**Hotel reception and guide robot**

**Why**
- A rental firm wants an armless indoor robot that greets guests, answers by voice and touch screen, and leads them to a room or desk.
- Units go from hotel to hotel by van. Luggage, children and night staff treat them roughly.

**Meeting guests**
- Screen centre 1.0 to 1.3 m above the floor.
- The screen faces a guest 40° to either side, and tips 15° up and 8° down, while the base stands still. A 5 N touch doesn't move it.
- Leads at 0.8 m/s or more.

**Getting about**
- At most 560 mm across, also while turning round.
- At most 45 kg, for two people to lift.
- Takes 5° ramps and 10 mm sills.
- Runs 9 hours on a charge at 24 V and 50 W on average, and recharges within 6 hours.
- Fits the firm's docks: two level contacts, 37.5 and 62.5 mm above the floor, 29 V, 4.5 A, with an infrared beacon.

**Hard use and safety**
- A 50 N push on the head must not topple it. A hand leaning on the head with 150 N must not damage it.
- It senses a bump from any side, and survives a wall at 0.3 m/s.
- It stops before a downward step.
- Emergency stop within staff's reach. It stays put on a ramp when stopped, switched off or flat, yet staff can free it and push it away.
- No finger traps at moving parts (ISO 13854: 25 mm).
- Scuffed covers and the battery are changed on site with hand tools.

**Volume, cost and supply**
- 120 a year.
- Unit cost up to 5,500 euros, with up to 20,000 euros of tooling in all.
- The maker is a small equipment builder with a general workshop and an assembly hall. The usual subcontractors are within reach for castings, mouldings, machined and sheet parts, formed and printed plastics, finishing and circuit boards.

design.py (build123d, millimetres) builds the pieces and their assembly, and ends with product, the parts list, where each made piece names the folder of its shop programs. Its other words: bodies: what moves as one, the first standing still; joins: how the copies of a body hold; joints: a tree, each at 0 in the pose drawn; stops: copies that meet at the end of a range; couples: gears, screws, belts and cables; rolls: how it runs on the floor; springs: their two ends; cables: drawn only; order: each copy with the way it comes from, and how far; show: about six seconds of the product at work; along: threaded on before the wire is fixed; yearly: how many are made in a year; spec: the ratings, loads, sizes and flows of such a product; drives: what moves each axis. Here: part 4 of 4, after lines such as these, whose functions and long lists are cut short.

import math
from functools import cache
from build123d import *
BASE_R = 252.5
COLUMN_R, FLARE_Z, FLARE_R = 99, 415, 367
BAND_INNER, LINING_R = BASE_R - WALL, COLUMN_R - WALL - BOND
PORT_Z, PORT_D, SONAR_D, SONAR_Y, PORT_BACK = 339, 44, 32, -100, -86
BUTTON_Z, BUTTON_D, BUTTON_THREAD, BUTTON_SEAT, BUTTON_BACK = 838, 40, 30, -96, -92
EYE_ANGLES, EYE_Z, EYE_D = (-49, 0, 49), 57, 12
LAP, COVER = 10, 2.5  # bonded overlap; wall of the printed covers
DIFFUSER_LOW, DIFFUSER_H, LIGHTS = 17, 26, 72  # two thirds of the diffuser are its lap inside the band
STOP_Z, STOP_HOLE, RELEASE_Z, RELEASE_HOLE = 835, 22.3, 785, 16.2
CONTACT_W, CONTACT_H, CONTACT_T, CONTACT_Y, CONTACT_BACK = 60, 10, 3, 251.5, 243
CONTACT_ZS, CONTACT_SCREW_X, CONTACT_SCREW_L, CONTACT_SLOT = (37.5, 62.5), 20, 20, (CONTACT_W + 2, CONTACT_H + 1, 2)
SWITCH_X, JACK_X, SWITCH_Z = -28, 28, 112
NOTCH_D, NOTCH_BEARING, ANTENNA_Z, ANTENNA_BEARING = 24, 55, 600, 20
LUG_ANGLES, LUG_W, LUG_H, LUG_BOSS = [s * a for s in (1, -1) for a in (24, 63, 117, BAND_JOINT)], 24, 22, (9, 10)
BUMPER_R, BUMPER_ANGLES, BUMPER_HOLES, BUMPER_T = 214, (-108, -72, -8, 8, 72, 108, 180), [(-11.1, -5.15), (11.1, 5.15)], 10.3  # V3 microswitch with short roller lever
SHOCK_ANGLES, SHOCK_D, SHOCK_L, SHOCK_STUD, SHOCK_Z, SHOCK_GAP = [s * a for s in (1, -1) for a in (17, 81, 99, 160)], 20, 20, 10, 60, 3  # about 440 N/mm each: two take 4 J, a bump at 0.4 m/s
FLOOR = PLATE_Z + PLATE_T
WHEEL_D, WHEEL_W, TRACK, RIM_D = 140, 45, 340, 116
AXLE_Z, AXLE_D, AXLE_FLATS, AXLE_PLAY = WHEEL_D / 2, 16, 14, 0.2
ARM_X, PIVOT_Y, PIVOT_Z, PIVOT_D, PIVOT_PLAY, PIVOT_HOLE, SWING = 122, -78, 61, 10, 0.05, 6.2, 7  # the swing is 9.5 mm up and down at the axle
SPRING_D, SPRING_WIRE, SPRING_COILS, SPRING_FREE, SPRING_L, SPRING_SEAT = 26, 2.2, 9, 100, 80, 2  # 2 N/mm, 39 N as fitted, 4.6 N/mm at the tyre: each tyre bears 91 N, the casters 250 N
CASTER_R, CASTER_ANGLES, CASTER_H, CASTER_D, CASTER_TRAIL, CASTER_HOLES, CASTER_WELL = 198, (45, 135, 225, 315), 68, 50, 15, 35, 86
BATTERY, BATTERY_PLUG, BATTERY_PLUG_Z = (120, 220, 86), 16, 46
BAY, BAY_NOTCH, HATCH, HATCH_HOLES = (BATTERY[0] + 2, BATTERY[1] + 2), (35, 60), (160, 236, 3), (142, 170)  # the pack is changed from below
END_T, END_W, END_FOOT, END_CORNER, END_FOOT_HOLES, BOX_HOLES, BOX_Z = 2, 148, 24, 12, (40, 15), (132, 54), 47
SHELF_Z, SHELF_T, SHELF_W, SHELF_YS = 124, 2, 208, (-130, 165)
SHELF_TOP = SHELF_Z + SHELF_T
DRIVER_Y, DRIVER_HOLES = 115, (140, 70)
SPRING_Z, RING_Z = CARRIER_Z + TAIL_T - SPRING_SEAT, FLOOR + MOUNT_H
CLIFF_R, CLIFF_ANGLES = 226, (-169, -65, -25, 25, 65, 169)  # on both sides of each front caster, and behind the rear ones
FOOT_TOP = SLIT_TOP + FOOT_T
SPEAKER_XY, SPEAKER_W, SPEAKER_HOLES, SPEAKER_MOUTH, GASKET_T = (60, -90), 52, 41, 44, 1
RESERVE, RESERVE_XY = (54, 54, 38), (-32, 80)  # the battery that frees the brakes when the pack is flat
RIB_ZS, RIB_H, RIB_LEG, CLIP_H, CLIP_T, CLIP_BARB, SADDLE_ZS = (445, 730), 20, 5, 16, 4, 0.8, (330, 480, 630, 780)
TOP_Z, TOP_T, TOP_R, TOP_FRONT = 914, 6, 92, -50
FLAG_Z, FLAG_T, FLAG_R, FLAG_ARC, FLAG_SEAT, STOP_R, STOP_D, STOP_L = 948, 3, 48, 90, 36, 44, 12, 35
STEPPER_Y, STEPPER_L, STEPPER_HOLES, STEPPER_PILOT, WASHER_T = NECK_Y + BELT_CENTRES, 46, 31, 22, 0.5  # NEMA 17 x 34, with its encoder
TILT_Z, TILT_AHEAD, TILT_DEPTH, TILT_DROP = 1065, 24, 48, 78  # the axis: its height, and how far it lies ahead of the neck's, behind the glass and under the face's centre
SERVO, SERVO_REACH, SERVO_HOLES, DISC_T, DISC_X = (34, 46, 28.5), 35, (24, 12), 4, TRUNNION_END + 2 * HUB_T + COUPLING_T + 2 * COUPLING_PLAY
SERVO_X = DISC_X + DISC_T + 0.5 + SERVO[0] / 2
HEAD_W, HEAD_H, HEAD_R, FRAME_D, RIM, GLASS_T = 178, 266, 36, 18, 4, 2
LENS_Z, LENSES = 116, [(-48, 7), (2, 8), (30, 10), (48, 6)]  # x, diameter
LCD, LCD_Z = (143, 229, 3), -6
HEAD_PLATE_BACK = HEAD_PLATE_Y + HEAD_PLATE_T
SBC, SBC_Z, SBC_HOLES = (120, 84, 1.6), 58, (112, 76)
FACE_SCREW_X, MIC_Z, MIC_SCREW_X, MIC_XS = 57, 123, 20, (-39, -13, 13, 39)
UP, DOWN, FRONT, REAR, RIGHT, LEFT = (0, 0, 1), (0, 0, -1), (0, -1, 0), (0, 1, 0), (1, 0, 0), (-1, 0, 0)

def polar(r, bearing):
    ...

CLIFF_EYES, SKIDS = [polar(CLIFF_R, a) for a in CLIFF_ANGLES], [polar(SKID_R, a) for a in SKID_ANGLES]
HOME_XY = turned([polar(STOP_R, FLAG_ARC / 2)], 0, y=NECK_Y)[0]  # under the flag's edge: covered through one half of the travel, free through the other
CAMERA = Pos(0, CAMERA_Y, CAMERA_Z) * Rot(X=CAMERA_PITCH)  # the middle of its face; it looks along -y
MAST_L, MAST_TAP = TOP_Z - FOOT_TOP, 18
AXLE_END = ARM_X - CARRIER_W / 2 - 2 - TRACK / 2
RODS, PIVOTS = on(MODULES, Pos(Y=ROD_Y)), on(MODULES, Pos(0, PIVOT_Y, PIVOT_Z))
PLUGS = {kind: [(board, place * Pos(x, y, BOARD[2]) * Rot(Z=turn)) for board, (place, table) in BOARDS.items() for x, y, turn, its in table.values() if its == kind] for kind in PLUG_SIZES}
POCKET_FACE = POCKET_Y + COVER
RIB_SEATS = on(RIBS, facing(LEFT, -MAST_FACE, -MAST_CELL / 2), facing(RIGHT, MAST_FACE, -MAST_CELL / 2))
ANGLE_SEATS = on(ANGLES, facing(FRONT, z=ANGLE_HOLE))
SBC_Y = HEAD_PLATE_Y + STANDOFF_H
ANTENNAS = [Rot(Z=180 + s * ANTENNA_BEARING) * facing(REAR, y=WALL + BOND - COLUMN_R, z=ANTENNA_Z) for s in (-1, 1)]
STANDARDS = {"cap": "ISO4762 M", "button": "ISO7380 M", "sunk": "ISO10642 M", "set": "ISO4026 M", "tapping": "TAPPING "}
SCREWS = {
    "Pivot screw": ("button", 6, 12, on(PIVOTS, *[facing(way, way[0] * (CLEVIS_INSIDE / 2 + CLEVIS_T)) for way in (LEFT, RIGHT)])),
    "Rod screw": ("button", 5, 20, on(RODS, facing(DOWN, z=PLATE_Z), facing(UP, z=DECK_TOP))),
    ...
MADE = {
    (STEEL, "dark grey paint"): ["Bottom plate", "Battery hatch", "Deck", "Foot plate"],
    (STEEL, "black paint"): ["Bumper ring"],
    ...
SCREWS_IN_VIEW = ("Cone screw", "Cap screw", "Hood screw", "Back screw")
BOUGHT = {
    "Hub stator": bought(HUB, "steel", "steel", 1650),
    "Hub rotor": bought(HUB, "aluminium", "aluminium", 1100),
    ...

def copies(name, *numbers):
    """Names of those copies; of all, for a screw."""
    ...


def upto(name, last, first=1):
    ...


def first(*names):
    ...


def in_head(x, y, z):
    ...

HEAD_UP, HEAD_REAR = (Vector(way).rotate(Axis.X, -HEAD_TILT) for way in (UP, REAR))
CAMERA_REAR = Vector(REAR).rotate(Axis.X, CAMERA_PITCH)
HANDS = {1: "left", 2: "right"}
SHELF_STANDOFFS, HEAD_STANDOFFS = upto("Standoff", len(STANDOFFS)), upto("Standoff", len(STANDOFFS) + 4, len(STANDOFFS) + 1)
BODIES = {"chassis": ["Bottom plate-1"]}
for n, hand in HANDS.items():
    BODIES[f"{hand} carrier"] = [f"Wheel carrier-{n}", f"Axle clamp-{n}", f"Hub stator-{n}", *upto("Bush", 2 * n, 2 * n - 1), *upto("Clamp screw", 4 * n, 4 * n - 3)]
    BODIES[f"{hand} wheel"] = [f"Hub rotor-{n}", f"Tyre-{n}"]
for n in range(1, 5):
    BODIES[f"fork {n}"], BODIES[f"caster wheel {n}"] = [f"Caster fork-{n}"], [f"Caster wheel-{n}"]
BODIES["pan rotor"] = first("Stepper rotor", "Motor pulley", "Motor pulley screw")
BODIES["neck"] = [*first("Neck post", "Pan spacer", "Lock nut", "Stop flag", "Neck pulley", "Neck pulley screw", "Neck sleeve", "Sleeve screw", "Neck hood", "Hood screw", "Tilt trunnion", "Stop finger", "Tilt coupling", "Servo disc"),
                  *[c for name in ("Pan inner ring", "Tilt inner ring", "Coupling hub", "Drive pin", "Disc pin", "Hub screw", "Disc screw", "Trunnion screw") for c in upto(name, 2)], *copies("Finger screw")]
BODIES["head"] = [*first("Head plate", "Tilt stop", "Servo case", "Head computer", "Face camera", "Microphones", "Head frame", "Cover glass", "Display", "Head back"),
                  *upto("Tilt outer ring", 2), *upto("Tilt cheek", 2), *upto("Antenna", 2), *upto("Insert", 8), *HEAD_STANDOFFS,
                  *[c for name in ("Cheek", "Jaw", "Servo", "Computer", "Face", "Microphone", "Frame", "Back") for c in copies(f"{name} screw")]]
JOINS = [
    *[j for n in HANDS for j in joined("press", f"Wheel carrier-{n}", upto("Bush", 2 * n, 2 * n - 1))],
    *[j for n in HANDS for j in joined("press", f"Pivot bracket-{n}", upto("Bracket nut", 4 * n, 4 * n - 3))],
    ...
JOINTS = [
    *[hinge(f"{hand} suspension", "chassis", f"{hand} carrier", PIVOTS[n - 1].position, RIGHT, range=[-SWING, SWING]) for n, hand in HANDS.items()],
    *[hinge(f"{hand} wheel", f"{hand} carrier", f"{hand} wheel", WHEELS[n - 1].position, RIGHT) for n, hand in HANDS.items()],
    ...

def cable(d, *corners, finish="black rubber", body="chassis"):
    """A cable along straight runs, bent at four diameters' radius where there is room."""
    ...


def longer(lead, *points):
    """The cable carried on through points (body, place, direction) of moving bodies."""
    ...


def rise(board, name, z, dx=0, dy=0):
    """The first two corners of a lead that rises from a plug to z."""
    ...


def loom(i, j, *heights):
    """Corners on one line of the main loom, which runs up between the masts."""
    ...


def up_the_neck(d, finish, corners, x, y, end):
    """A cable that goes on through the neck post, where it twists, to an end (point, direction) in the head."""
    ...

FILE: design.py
def computer_socket(x):
    return in_head(x, SBC_Y + 8, SBC_Z - SBC[1] / 2), HEAD_UP


def motor_lead(s, hand):
    """From the axle's bore, in a bow that follows the suspension, to the driver."""
    lead = cable(7, (s * 22, DRIVER_PLUGS[0], DRIVER_PLUGS[1]), (s * 22, DRIVER_PLUGS[0], 173), (s * 77, 52, 173), (s * 77, 52, SHELF_Z - 8))
    return longer(lead, ("chassis", (s * 72, 32, 76), (0, -0.9, -0.4)), (f"{hand} carrier", (s * (TRACK / 2 + AXLE_END + 1), 0, AXLE_Z), (s, 0, 0)))


def chain(d, start, end, z, *between):
    """A link from one sensor to the next, over a caster's bridge."""
    return cable(d, start, (*start[:2], z), *[(*p, z) for p in between], (*end[:2], z), end)


def eye_lead(a):
    return (*polar(BASE_R - 12, a), EYE_Z), (*polar(BASE_R - 20, a), EYE_Z)


def on_switch(a, aside=0):
    return (*polar(BUMPER_R, a + aside), SWITCH_TOP)


def in_camera(x, y, z):
    return tuple((CAMERA * Pos(x, y, z)).position)


def on_cliff(a, aside=0):
    return (*polar(CLIFF_R, a + aside), CLIFF_TOP)


RED, BLUE, GREY = "#b01818 rubber", "#2050b0 rubber", "grey rubber"
DRIVER_PLUGS, COMPUTER_TOP, ROUTER_BACK, SWITCH_BACK = (DRIVER_Y - 44, SHELF_TOP + 20), FLOOR + BOX_Z + 39, BAY[1] / 2 + END_T + 28, POCKET_FACE - 24
LIGHT_Z = DIFFUSER_LOW + DIFFUSER_H + 3
SWITCH_TOP, CLIFF_TOP, SPEAKER_TOP, FAN_OUT = FLOOR + BUMPER_T, FLOOR + 24, FOOT_TOP + 26.75, SADDLE_ZS[-1] + 18
# Rails. Battery 24 V, 30 A at most, through its own protection, the 15 A fuse and the main switch (2.5 mm2).
#   12 V, 5 A, first converter, always on, 3.8 A drawn: navigation computer with the depth camera, router and lidar; the head's computer, which feeds display, face camera, microphones and speakers;
#     and the control board, which feeds home sensor, sonar, cliff sensors, chest button and light strip, and makes 5 V and 3.3 V for itself, range eyes, dock receiver and pan encoder.
#   Drive rail: 24 V, 14 A peak, through two 16 A motor relays in series. It feeds the wheel driver, from which each hub motor has one lead with three phases, Hall sensors, encoder and brake,
#     and the second converter: 12 V, 5 A, 3 A with the servo stalled, for the tilt servo by a lead of its own and for the pan stepper's driver. The head's computer gives the servo data only.
#   Stop loop: 24 V, 1.5 A, through one closed contact of the stop button. It feeds both relays' coils, the precharge, and the switch for the two wheel brakes (0.7 A, by the driver's brake terminals).
#   Ground meets the chassis at one plated mounting hole of each board.
#   Charging: 29 V, 4.5 A, from the rear contacts through an ideal diode (0.2 W) and the charge relay, or 2 A from the socket through a diode. The pack can't feed contacts or socket.
# Start: the controller reads the drive rail and the point between the relays, before and during the precharge through 10 ohm; a voltage between them is a welded contact, and it refuses to start.
#   It closes the relays once the rail is within 2 V of the pack, so they make 13 A at most.
# Stop: the button opens the stop loop, which sets the brakes at once; its other contact tells the control board's isolated input, which stops the drives. A capacitor holds the relays for 0.4 s, and then they cut the drive rail.
#   While the button under the stop button is held, the pack or the charger releases them, and the robot can be pushed. When both are dead, a relay on the power board joins the reserve battery.
#   Bumper switches (front, left and right pair, rear) and cliff sensors (left, right and rear pair) go to the control board.
# Speed: 1 m/s only over floor that the depth camera has seen, from 0.41 m before the band on; it stops in 0.38 m from there, and the lidar slows it to 0.35 m/s near things.
#   After a start or a turn it creeps at 0.2 m/s until it reaches such floor: it then stops in 21 mm, and a cliff sensor meets an edge 35 to 80 mm before a caster. It reverses only onto its dock.
# Data: Ethernet from lidar to navigation computer, and from there through the router to the head; USB to the depth camera; RS485 from the control board to wheel driver and computer; coax from the router to its antennas.
# All leads are plugged into the boards before the deck goes on; those of the column are threaded up through its grommets and plugged in at their units.
CABLES = [
    *[cable(3.5, *rise("Power", "battery", top, dx), (x, y, top), (x, y, BATTERY_PLUG_Z), (x + 14, 22, BATTERY_PLUG_Z), (x + 14, -dx, BATTERY_PLUG_Z), (BATTERY[0] / 2 + BATTERY_PLUG, -dx, BATTERY_PLUG_Z), finish=finish)
      for dx, top, x, y, finish in ((2.5, 168, 88, 48, RED), (-2.5, 164, 82, 44, "black rubber"))],
    *[cable(3.5, *rise("Power", "switch", 174, dx), (54 + dx, 100 + dx, 174), (x, 173, 164), (x, 173, SWITCH_Z), (x, SWITCH_BACK, SWITCH_Z), finish=RED) for dx, x in ((-3.6, SWITCH_X - 8), (3.6, SWITCH_X + 8))],
    *[cable(3.5, *rise("Power", "driver", 166, dx), (dx, DRIVER_PLUGS[0], 166), (dx, *DRIVER_PLUGS), finish=finish) for dx, finish in ((2.5, RED), (-2.5, "black rubber"))],
    *[cable(3, *rise("Power", "dock", top, dy=dy), (101, 40, top), (101, 122, top), (x, 171, top), (x, 171, z), (CONTACT_SCREW_X, 215, z), (CONTACT_SCREW_X, CONTACT_Y + CONTACT_T - CONTACT_SCREW_L, z), finish=finish)
      for dy, top, x, z, finish in ((2.5, 167, 23, CONTACT_ZS[1], RED), (-2.5, 171, 19, CONTACT_ZS[0], "black rubber"))],
    cable(3.5, *rise("Power", "jack", 162), (104, 10, 162), (104, 125, 162), (JACK_X, 181, 162), (JACK_X, 181, SWITCH_Z), (JACK_X, POCKET_FACE - 13, SWITCH_Z)),
    motor_lead(1, "left"),
    motor_lead(-1, "right"),
    cable(2, *rise("Power", "link", 154), *reversed(rise("Control", "link", 154)), finish=GREY),
    cable(3, *rise("Control", "driver", 160), (-48, DRIVER_PLUGS[0], 160), (-48, *DRIVER_PLUGS), finish=GREY),
    cable(4, *rise("Power", "computer", 160), (52, -137, 160), (52, -137, COMPUTER_TOP)),
    cable(3, *rise("Control", "computer", 165), (-46, -143, 165), (-46, -143, COMPUTER_TOP), finish=GREY),
    cable(3, *rise("Power", "router", 180), (45, 40, 180), (45, 148, 180), (45, 170, 158), (45, 170, 100), (45, ROUTER_BACK, 100)),
    cable(3, *rise("Power", "lidar", 166), (43, -88, 166), (25, -88, 166)),
    cable(4, (25, -106, 172), (43, -106, 172), (43, -143, 172), (43, -143, COMPUTER_TOP), finish=BLUE),
    cable(5, (-56, -130, 110), (-100, -130, 110), (-100, 128, 110), (-56, 128, 110), finish=BLUE),
    cable(3, *rise("Power", "brakes", 158), (10, DRIVER_PLUGS[0], 158), (10, *DRIVER_PLUGS), finish=RED),
    cable(3, *rise("Control", "light", 158), (-95, 50, 158), (-110, 78, 158), (-110, 78, 94), *[(*polar(r, -113), z) for r, z in ((224, 94), (224, LIGHT_Z), (BAND_INNER - 1, LIGHT_Z))]),
    cable(3, *rise("Control", "bumper", 158), (-156, -80, 158), (-156, -80, 98), (*on_switch(BUMPER_ANGLES[1], 2)[:2], 98), on_switch(BUMPER_ANGLES[1], 2), finish=GREY),
    *[chain(2.5, on_switch(s * BUMPER_ANGLES[3], s), on_switch(s * BUMPER_ANGLES[4], -s), 88, polar(208, s * 40)) for s in (-1, 1)],
    *[chain(2.5, on_switch(s * BUMPER_ANGLES[4], s), on_switch(s * BUMPER_ANGLES[5], -s), 88) for s in (-1, 1)],
    chain(2.5, on_switch(BUMPER_ANGLES[2], 1), on_switch(BUMPER_ANGLES[3], -1), 88),
    cable(2.5, on_switch(BUMPER_ANGLES[0], -1), (*on_switch(BUMPER_ANGLES[0], -1)[:2], 86), (*polar(195, -140), 86), (-24, 190, 86), (-24, 190, 37), (-11, BUMPER_R - 8, 37)),
    cable(3, *rise("Control", "cliff", 163), (-146, -80, 163), (-146, -80, 92), (*on_cliff(CLIFF_ANGLES[1], -0.7)[:2], 92), on_cliff(CLIFF_ANGLES[1], -0.7), finish=GREY),
    cable(3, *rise("Control", "cliff", 168, 4), (-74, 150, 168), (-52, 178, 150), (-52, 178, 82), (*on_cliff(CLIFF_ANGLES[0], 0.7)[:2], 82), on_cliff(CLIFF_ANGLES[0], 0.7), finish=GREY),
    *[chain(2.5, on_cliff(s * CLIFF_ANGLES[3], s * 0.7), on_cliff(s * CLIFF_ANGLES[4], -s * 0.7), 82, polar(200, s * CASTER_ANGLES[0])) for s in (-1, 1)],
    *[chain(2.5, on_cliff(-a, aside), on_cliff(a, -aside), 82) for a, aside in ((CLIFF_ANGLES[3], 0.7), (CLIFF_ANGLES[5], -0.7))],
    cable(2.5, *rise("Control", "eyes", 156), (-64, -165, 156), (-64, -175, 100), (-20, -212, 100), (-20, -212, EYE_Z), *reversed(eye_lead(0)), finish=GREY),
    cable(2.5, *rise("Control", "eyes", 182, 4), (-52, 150, 182), (-8, 178, 158), (-8, 178, SWITCH_Z), (0, 188, SWITCH_Z), (0, POCKET_FACE - 12, SWITCH_Z), finish=GREY),
    *[cable(2.5, *eye_lead(s * 0.8), *[(*polar(BASE_R - inset, s * a), z) for a, inset, z in ((4, 12, 51), (9, 9, LIGHT_Z), (18, 9, LIGHT_Z), (27, 9, LIGHT_Z), (36, 10, 52), (43, 14, EYE_Z))], *reversed(eye_lead(s * EYE_ANGLES[2]))) for s in (-1, 1)],
    cable(3, *rise("Power", "stop", 164), *loom(0, -1, 180, FAN_OUT - 4), (4, 32, STOP_Z), (4, COLUMN_R - 40, STOP_Z), finish=RED),
    cable(2.5, (0, COLUMN_R - 40, STOP_Z - 6), (0, 46, STOP_Z - 6), (0, 46, RELEASE_Z), (0, COLUMN_R - 26, RELEASE_Z), finish=RED),  # the stop lead's third and fourth core
    cable(2, *rise("Power", "reserve", 240), (-12, -3.5, 240), (RESERVE_XY[0], 30, 240), (RESERVE_XY[0], RESERVE_XY[1] - RESERVE[1] / 2, 240), finish=RED),
    cable(3, *rise("Control", "stop", 154), *loom(-1, 1, 182, FAN_OUT), (-4, 36, STOP_Z), (-4, COLUMN_R - 40, STOP_Z), finish=RED),
    cable(3, *rise("Control", "sonar", 154), *loom(-1, 0, 182, 275), (0, -50, PORT_Z), (0, PORT_BACK + 10, PORT_Z), finish=GREY),
    cable(3, *rise("Control", "button", 158), *loom(0, 0, 158, FAN_OUT), (0, -42, BUTTON_Z), (0, BUTTON_SEAT + 30, BUTTON_Z), finish=GREY),
    cable(3, *rise("Control", "home", 162), *loom(1, 0, 162, FAN_OUT), (*HOME_XY, 875), (*HOME_XY, FLAG_Z - 41), finish=GREY),
    cable(4, *rise("Control", "stepper", 177), *loom(1, 1, 177, FAN_OUT), (15, 56, 850), (15, 56, TOP_Z - STEPPER_L)),
    cable(4, (-31, -143, COMPUTER_TOP), (-31, -143, 174), (-31, -62, 174), *loom(-1, -1, 174, FAN_OUT), (30, -50, 850), in_camera(30, 18, -36), in_camera(30, 18, -12.5)),
    *[cable(1.2, (s * 12, ROUTER_BACK, 110), (s * 12, 168, 110), (s * 12, 168, 166), *loom(s / 2, 0.5, 166, ANTENNA_Z - 100), (place * Pos(0, -50, 4)).position, (place * Pos(0, -22.5, 0.5)).position)
      for s, place in zip((1, -1), ANTENNAS)],
    up_the_neck(3, RED, [*rise("Power", "servo", 171), *loom(0.5, -0.5, 171, FAN_OUT)], 4.5, 2, (in_head(SERVO_X - 10, TILT_DEPTH - 10, SERVO[2] / 2 - TILT_DROP), -HEAD_UP)),
    up_the_neck(4, "black rubber", [*rise("Power", "head", 168), *loom(1, -1, 168, FAN_OUT)], 3, -3.5, computer_socket(10)),
    up_the_neck(5, BLUE, [(0, ROUTER_BACK, 100), (0, 171, 100), (0, 171, 172), *loom(0, 1, 172, FAN_OUT)], -1, 4.5, computer_socket(0)),

    up_the_neck(3.5, GREY, [(SPEAKER_XY[0], SPEAKER_XY[1] + 8, z) for z in (SPEAKER_TOP, 266)] + [(32, -40, 266), *loom(2, 0, 266, FAN_OUT)], -4, -2.5, computer_socket(-10)),
    cable(2.5, *[(s * SPEAKER_XY[0], SPEAKER_XY[1] - 10, z) for s, z in ((1, SPEAKER_TOP), (1, 260), (-1, 260), (-1, SPEAKER_TOP))], finish=GREY),
    cable(3, *[in_head(*p) for p in ((SERVO_X, 50, SERVO[2] / 2 - TILT_DROP), (SERVO_X, 50, -30), (38, SBC_Y + 8, 2), (38, SBC_Y + 8, SBC_Z - SBC[1] / 2))], body="head"),
    cable(1, in_head(0, GLASS_T + LCD[2], SBC_Z), in_head(0, SBC_Y, SBC_Z), finish="#c88a28 plastic", body="head"),
    cable(0.5, *[in_head(-10, y, z) for y, z in ((7.5, LENS_Z - 5), (7.5, 106), (SBC_Y + 5, 106), (SBC_Y + 5, SBC_Z + SBC[1] / 2))], finish="#c88a28 plastic", body="head"),
    cable(1.5, *[in_head(8, y, z) for y, z in ((HEAD_PLATE_BACK + 3, MIC_Z), (SBC_Y + 5, MIC_Z), (SBC_Y + 5, SBC_Z + SBC[1] / 2))], body="head"),
    *[cable(1.2, *[in_head(s * x, y, z) for x, y, z in ((HEAD_W / 2 - COVER - 1, 14, 15), (78, 14, 15), (68, SBC_Y + 1, 32), (SBC[0] / 2, SBC_Y + 1, 32))], body="head") for s in (-1, 1)],
]


def put(names, way=None, travel=60):
    names = [names] if isinstance(names, str) else names
    return {"put": names, **({"from": list(way), "travel": travel} if way else {})}


def drive(name, *numbers):
    """Steps that drive those screws in, each along its own axis."""
    _, _, length, places = SCREWS[name]
    ways = {}
    for n in numbers or range(1, len(places) + 1):
        ways.setdefault(tuple(round(v, 6) for v in places[n - 1].z_axis.direction), []).append(f"{name}-{n}")
    return [put(names, way, length + 2) for way, names in ways.items()]


def group(name, steps, way, travel):
    """Built aside, then put in as one."""
    return [{"group": name, "steps": steps}, put(f"@{name}", way, travel)]


def wheel_module(n):
    """The arm in its bracket, with its motor."""
    out = (RIGHT, LEFT)[n - 1]
    return [
        put(f"Pivot bracket-{n}"), put(upto("Bracket nut", 4 * n, 4 * n - 3), UP, 45),
        *group(f"arm {n}", [put(f"Wheel carrier-{n}"), put(f"Bush-{2 * n - 1}", LEFT, 20), put(f"Bush-{2 * n}", RIGHT, 20), put(f"Pivot pin-{n}", out, 40)], UP, 30), *drive("Pivot screw", 2 * n - 1, 2 * n),
        put([f"Hub stator-{n}", f"Hub rotor-{n}", f"Tyre-{n}"], out), put(f"Axle clamp-{n}", UP, 30), *drive("Clamp screw", *range(4 * n - 3, 4 * n + 1)),
    ]


def inward(bearing):
    return (*polar(-1, bearing), 0)


def caster(n):
    inner = inward(CASTER_ANGLES[n - 1])
    return [put(f"Caster bridge-{n}"), put([f"Caster {part}-{n}" for part in ("plate", "fork", "wheel")], DOWN, 45),
            put(copies("Caster nut", 4 * n - 3, 4 * n - 1), -Vector(inner), 40), put(copies("Caster nut", 4 * n - 2, 4 * n), inner, 40), *drive("Caster screw", *range(4 * n - 3, 4 * n + 1))]


def board(name):
    return [put(f"{name} board-1"), put([f"{kind} plug-{n}" for kind in PLUGS for n, (owner, _) in enumerate(PLUGS[kind], 1) if owner == name], UP, 10)]


def nuts_in_mast(side):
    return [f"Slot nut-{n}" for n, place in enumerate(ANGLE_SEATS + RIB_SEATS, 1) if side * place.position.X > 0]


def bearing(joint, n, way):
    return put([f"{joint} outer ring-{n}", f"{joint} inner ring-{n}"], way, 15)


CHASSIS_STEPS = [
    put("Bottom plate-1"), put("Battery hatch-1", DOWN, 25), *drive("Hatch screw"), put("Battery-1", UP, 100),  # the pack stays unplugged until the robot is closed
    *[step for n, way in ((1, REAR), (2, FRONT)) for step in group(f"end {n}", [put(f"End bracket-{n}"), put(upto("Sheet nut", 4 * n, 4 * n - 3), way, 5)], UP, 60)], *drive("End screw"),
    put(first("Navigation computer", "Router"), UP, 100), *drive("Box screw"),
    *[step for n in (1, 2) for step in group(f"strap {n}", [put(f"Battery strap-{n}"), put(f"Battery pad-{n}", DOWN, 90)], UP, 100)], *drive("Strap screw"),
    put(copies("Buffer", 1, 3), UP, 10), *[step for n in HANDS for step in group(f"wheel module {n}", wheel_module(n), UP, 170)], *drive("Module screw"),
    # With the arm hanging on its lower buffer, a spring is 5 mm too long, and the rod's screw reaches 8.
    *[step for n in HANDS for step in group(f"rod {n}", [put(f"Guide rod-{n}"), put(f"Wheel spring-{n}", DOWN, 110), put(f"Buffer-{2 * n}", DOWN, 50)], UP, 50)], *drive("Rod screw", 1, 3),
    *[step for n in range(1, 5) for step in group(f"caster {n}", caster(n), UP, 80)],
    *drive("Bridge screw"), put(upto("Skid", len(SKIDS)), DOWN, 15), put(upto("Lower post", 4), UP, 100), *drive("Post screw"),
    *[step for n, a in enumerate(SHOCK_ANGLES, 1) for step in group(f"buffer {n}", [put(f"Buffer post-{n}"), put(f"Bumper buffer-{n}", -Vector(inward(a)), 15)], UP, 50)], *drive("Buffer screw"),
    *group("shelf", [put("Shelf-1"), put(SHELF_STANDOFFS, DOWN, 12), put(upto("Sheet nut", 16, 9), DOWN, 5), put(upto("Grommet", 2), UP, 10), put("Wheel driver-1", UP), *drive("Driver screw"),
                     *group("power board", board("Power"), UP, 30), *group("control board", board("Control"), UP, 30), *drive("Board screw"),
                     *group("lidar", [put("Lidar bracket-1"), put("Lidar-1", UP, 20), *drive("Lidar screw")], UP, 40), *drive("Stand screw")], UP, 100),
    put(upto("Upper post", 4), UP, 30), put(upto("Rubber mount", 4), UP, 20), put(upto("Cliff sensor", len(CLIFF_ANGLES)), UP, 20), put(upto("Bumper switch", len(BUMPER_ANGLES)), UP, 20), *drive("Switch screw"),
    *group("deck", [put("Deck-1"), put(upto("Deck nut", 3), DOWN, 10), put("Grommet-3", UP, 10)], UP, 50), *drive("Deck screw"), *drive("Rod screw", 2, 4),
]
# Each panel of the cone comes off by its two screws; those of a side cone lie under the clipped side panel, and behind the left one are the fuse and the power board's plugs.
SKIRT_STEPS = [
    *group("bumper", [put("Bumper band-1"), *[put(f"Band lug-{n}", inward(a), 15) for n, a in enumerate(LUG_ANGLES, 1)], *[put(f"Range eye-{n}", inward(a), 15) for n, a in enumerate(EYE_ANGLES, 1)],
                      put("Contact block-1", FRONT, 20), put(upto("Charging contact", 2), REAR, 10), *drive("Contact screw"), put(upto("Contact nut", 4), FRONT, 10),
                      *group("ring", [put("Bumper ring-1"), put(upto("Switch striker", len(BUMPER_ANGLES)), DOWN, 10), *drive("Striker screw")], UP, 50), *drive("Lug screw")], UP, 220),
    *drive("Mount screw"), put("Light strip-1", DOWN, 20), put("Light diffuser-1", DOWN, 15),
    *[step for n in range(1, 5) for step in group(f"cone strap {n}", [put(f"Cone strap-{n}"), put(upto("Cone nut", 2 * n, 2 * n - 1), DOWN, 5)], UP, 130)], *drive("Ring screw"),
    *group("rear cone", [put("Rear cone-1"), put("Service pocket-1", DOWN, 70), put("Main switch-1", REAR, 50), put("Dock receiver-1", FRONT, 15), put("Charging socket-1", REAR, 40), put("Socket nut-1", FRONT, 15)], UP, 160),
    put(["Front cone-1", *upto("Side cone", 2)], UP, 160), put("Slit liner-1", UP, 40), *drive("Cone screw"),
    put("Slit filler-1", UP, 30), put(upto("Slit post", 3), UP, 30),
]
COLUMN_STEPS = [
    *group("mast", [put("Foot plate-1"), put("Grommet-4", UP, 10), put(upto("Corner bracket", 4), UP, 10), *drive("Angle screw", 1, 2, 3, 4),
                    *[step for n, s in ((1, 1), (2, -1)) for step in group(f"mast {n}", [put(f"Mast-{n}"), put(nuts_in_mast(s), UP, MAST_L)], UP, 40)],
                    *drive("Foot screw"), *drive("Angle screw", 5, 6, 7, 8), put(upto("Wire saddle", len(SADDLE_ZS)), LEFT, 15),
                    put(upto("Speaker gasket", 2), UP, 10), put(upto("Speaker", 2), UP, 20), *drive("Speaker screw"), put("Reserve battery-1", UP, 20)], UP, 30),
    *drive("Column bolt"),
    *group("pan drive", [put("Top plate-1"), put(upto("Stop post", 2), UP, 10), *drive("Stop screw"), put("Home sensor-1", UP, 20), put("Sensor nut-1", DOWN, 12),
                         *group("pan housing", [put("Pan housing-1"), bearing("Pan", 2, UP)], UP, 50), *drive("Flange screw"),
                         put(first("Stepper case", "Stepper rotor"), DOWN, 30), put(upto("Stepper washer", 4), UP, 5), *drive("Stepper screw", 1, 3), put("Motor pulley-1", UP, 20), *drive("Motor pulley screw"),
                         *group("neck post", [put("Neck post-1"), put("Stop flag-1", DOWN, 90), put("Neck pulley-1", DOWN, 90), *drive("Neck pulley screw")], UP, 90),
                         # The closed belt comes in hanging on the neck's pulley, and goes over the motor's with the motor slid forward; the motor is drawn back, and its rear screws lock it
                         {"put": ["Pan belt-1"], "in_place": "wound"}, *drive("Stepper screw", 2, 4),
                         put("Pan spacer-1", DOWN, 55), bearing("Pan", 1, DOWN), put("Lock nut-1", DOWN, 15)], UP, 60),
    *drive("Top screw"), put("Neck sleeve-1", UP, 165), *drive("Sleeve screw"), put("Shoulder cap-1", UP, 195), *drive("Cap screw"),
]
HEAD_STEPS = [
    *group("tilt drive", [put("Tilt trunnion-1"), put(upto("Drive pin", 2), RIGHT, 10), put("Stop finger-1", UP, 10), *drive("Finger screw"), bearing("Tilt", 1, LEFT), bearing("Tilt", 2, RIGHT), put("Tilt cheek-1", LEFT, 15), put("Tilt cheek-2", RIGHT, 15),
                          put("Coupling hub-1", RIGHT, 10), *drive("Hub screw"),
                          *group("head plate", [put("Head plate-1"), put(HEAD_STANDOFFS, -HEAD_REAR, 12), put("Head computer-1", HEAD_REAR, 15), *drive("Computer screw"),
                                                put("Face camera-1", -HEAD_REAR, 10), *drive("Face screw"), put("Microphones-1", HEAD_REAR, 10), *drive("Microphone screw"),
                                                put("Tilt stop-1", HEAD_REAR, 10), *drive("Jaw screw")], FRONT, 30),
                          *drive("Cheek screw"), put("Tilt coupling-1", RIGHT, 10), *group("servo", [put(first("Servo case", "Servo disc")), put(upto("Disc pin", 2), LEFT, 10), put("Coupling hub-2", LEFT, 10), *drive("Disc screw")], RIGHT, 45),
                          *drive("Servo screw")], UP, 35),
    *drive("Trunnion screw"), put("Neck hood-1", REAR, 30), *drive("Hood screw"),
    *group("face", [put("Head frame-1"), put(upto("Insert", 8), HEAD_REAR, 10), put(first("Cover glass", "Display"), -HEAD_REAR, 15), put("Antenna-1", RIGHT, 10), put("Antenna-2", LEFT, 10)], -HEAD_REAR, 30),
    *drive("Frame screw"), put("Head back-1", HEAD_REAR, 100), *drive("Back screw"),
]
# Shells and side panels go on last, and come off with frame and head in place.
SHELL_STEPS = [
    *group("front shell", [put("Front shell-1"), put(upto("Shell rib", 2), REAR, 40), put("Port bezel-1", REAR, 30), put("Sonar-1", REAR, 25),
                           *group("chest", [put("Chest panel-1"), put("Camera window-1", CAMERA_REAR, 30), put("Chest button-1", FRONT, 40), put("Button nut-1", REAR, 35),
                                            *group("camera", [put("Camera plate-1"), put("Depth camera-1", -CAMERA_REAR, 10), *drive("Camera screw")], CAMERA_REAR, 35), *drive("Chest screw")], UP, 160)], FRONT, 150),
    *group("rear shell", [put("Rear shell-1"), put(copies("Shell rib", 3, 4), FRONT, 40), put(upto("Router antenna", 2), FRONT, 20), put("Stop button-1", REAR, 45), put("Stop nut-1", FRONT, 45),
                          put("Release button-1", REAR, 30), put("Release nut-1", FRONT, 30)], REAR, 150),
    *drive("Rib screw"),
    *[step for n, out, back in ((1, RIGHT, LEFT), (2, LEFT, RIGHT)) for step in group(f"side panel {n}", [put(f"Side panel-{n}"), put(copies("Panel clip", 2 * n - 1, 2 * n), back, 30)], out, 100)],
]

product = {
    "name": "Hotel reception and guide robot",
    "yearly": 120,
    "pieces": {
        **{name: {"folder": name.lower().replace(" ", "_"), "material": material, "finish": finish} for (material, finish), names in MADE.items() for name in names},
        **BOUGHT,
        **{name: {"bought": f"{STANDARDS[kind]}{d}x{length}", "finish": "blackened steel" if name in SCREWS_IN_VIEW else "zinc steel"} for name, (kind, d, length, _) in SCREWS.items()},
    },
    "bodies": BODIES,
    "joins": JOINS,
    "joints": JOINTS,
    "stops": [{"joint": f"{hand} suspension", "at": end, "between": [f"Wheel carrier-{n}", f"Buffer-{2 * n - k}"]} for n, hand in HANDS.items() for end, k in ((-SWING, 1), (SWING, 0))],
    "springs": [{"copy": f"Wheel spring-{n}", "from": [f"{HANDS[n]} carrier", list(rod.position + (0, 0, SPRING_Z))], "to": ["chassis", list(rod.position + (0, 0, SPRING_Z + SPRING_L))]} for n, rod in enumerate(RODS, 1)],
    "couples": [{"follows": "pan rotor", "drive": "pan", "between": ["Motor pulley-1", "Neck pulley-1"], "belt": "Pan belt-1"}],
    "rolls": {"along": FRONT, "wheels": [[f"{hand} wheel", f"Tyre-{n}"] for n, hand in HANDS.items()] + [[f"caster wheel {n}", f"Caster wheel-{n}"] for n in range(1, 5)]},
    "drives": [
        *[{"joint": f"{hand} wheel", "by": [f"Hub stator-{n}", f"Hub rotor-{n}"], "rated": 3, "peak": 8, "speed": 816, "brake": True} for n, hand in HANDS.items()],
        {"joint": "pan", "by": ["Stepper case-1", "Stepper rotor-1"], "rated": 0.9, "peak": 1.25, "speed": 60},
        {"joint": "tilt", "by": ["Servo case-1", "Servo disc-1"], "rated": 2, "peak": 4, "speed": 40},
    ],
    "cables": CABLES,
    "order": CHASSIS_STEPS + SKIRT_STEPS + COLUMN_STEPS + HEAD_STEPS + SHELL_STEPS,
    "show": [
        {"light": True, "seconds": 0.4},
        {"move": {"roll": 450}, "seconds": 1.2},
        {"move": {"pan": 40, "tilt": -5}, "seconds": 0.8},
        {"move": {"pan": -40}, "seconds": 1.4},
        {"move": {"pan": 0, "tilt": 24}, "seconds": 0.8},
        {"move": {"tilt": 0}, "seconds": 0.6},
        {"move": {"roll": 900}, "seconds": 1.2},
    ],
    "spec": {"size": [2 * BASE_R, 2 * BASE_R, 1280], "grams": 44000, "volts": 24, "watts": 50, "run_hours": 9,
             # a guest's push on the head, which heels the robot onto its rear skid, and a hand that leans on it
             "loads": [{"on": "Head frame-1", "newtons": 50, "way": REAR, "at": in_head(0, 0, LENS_Z)}, {"on": "Head frame-1", "newtons": 150, "way": DOWN, "at": in_head(0, FRAME_D / 2, HEAD_H / 2)}]},
}
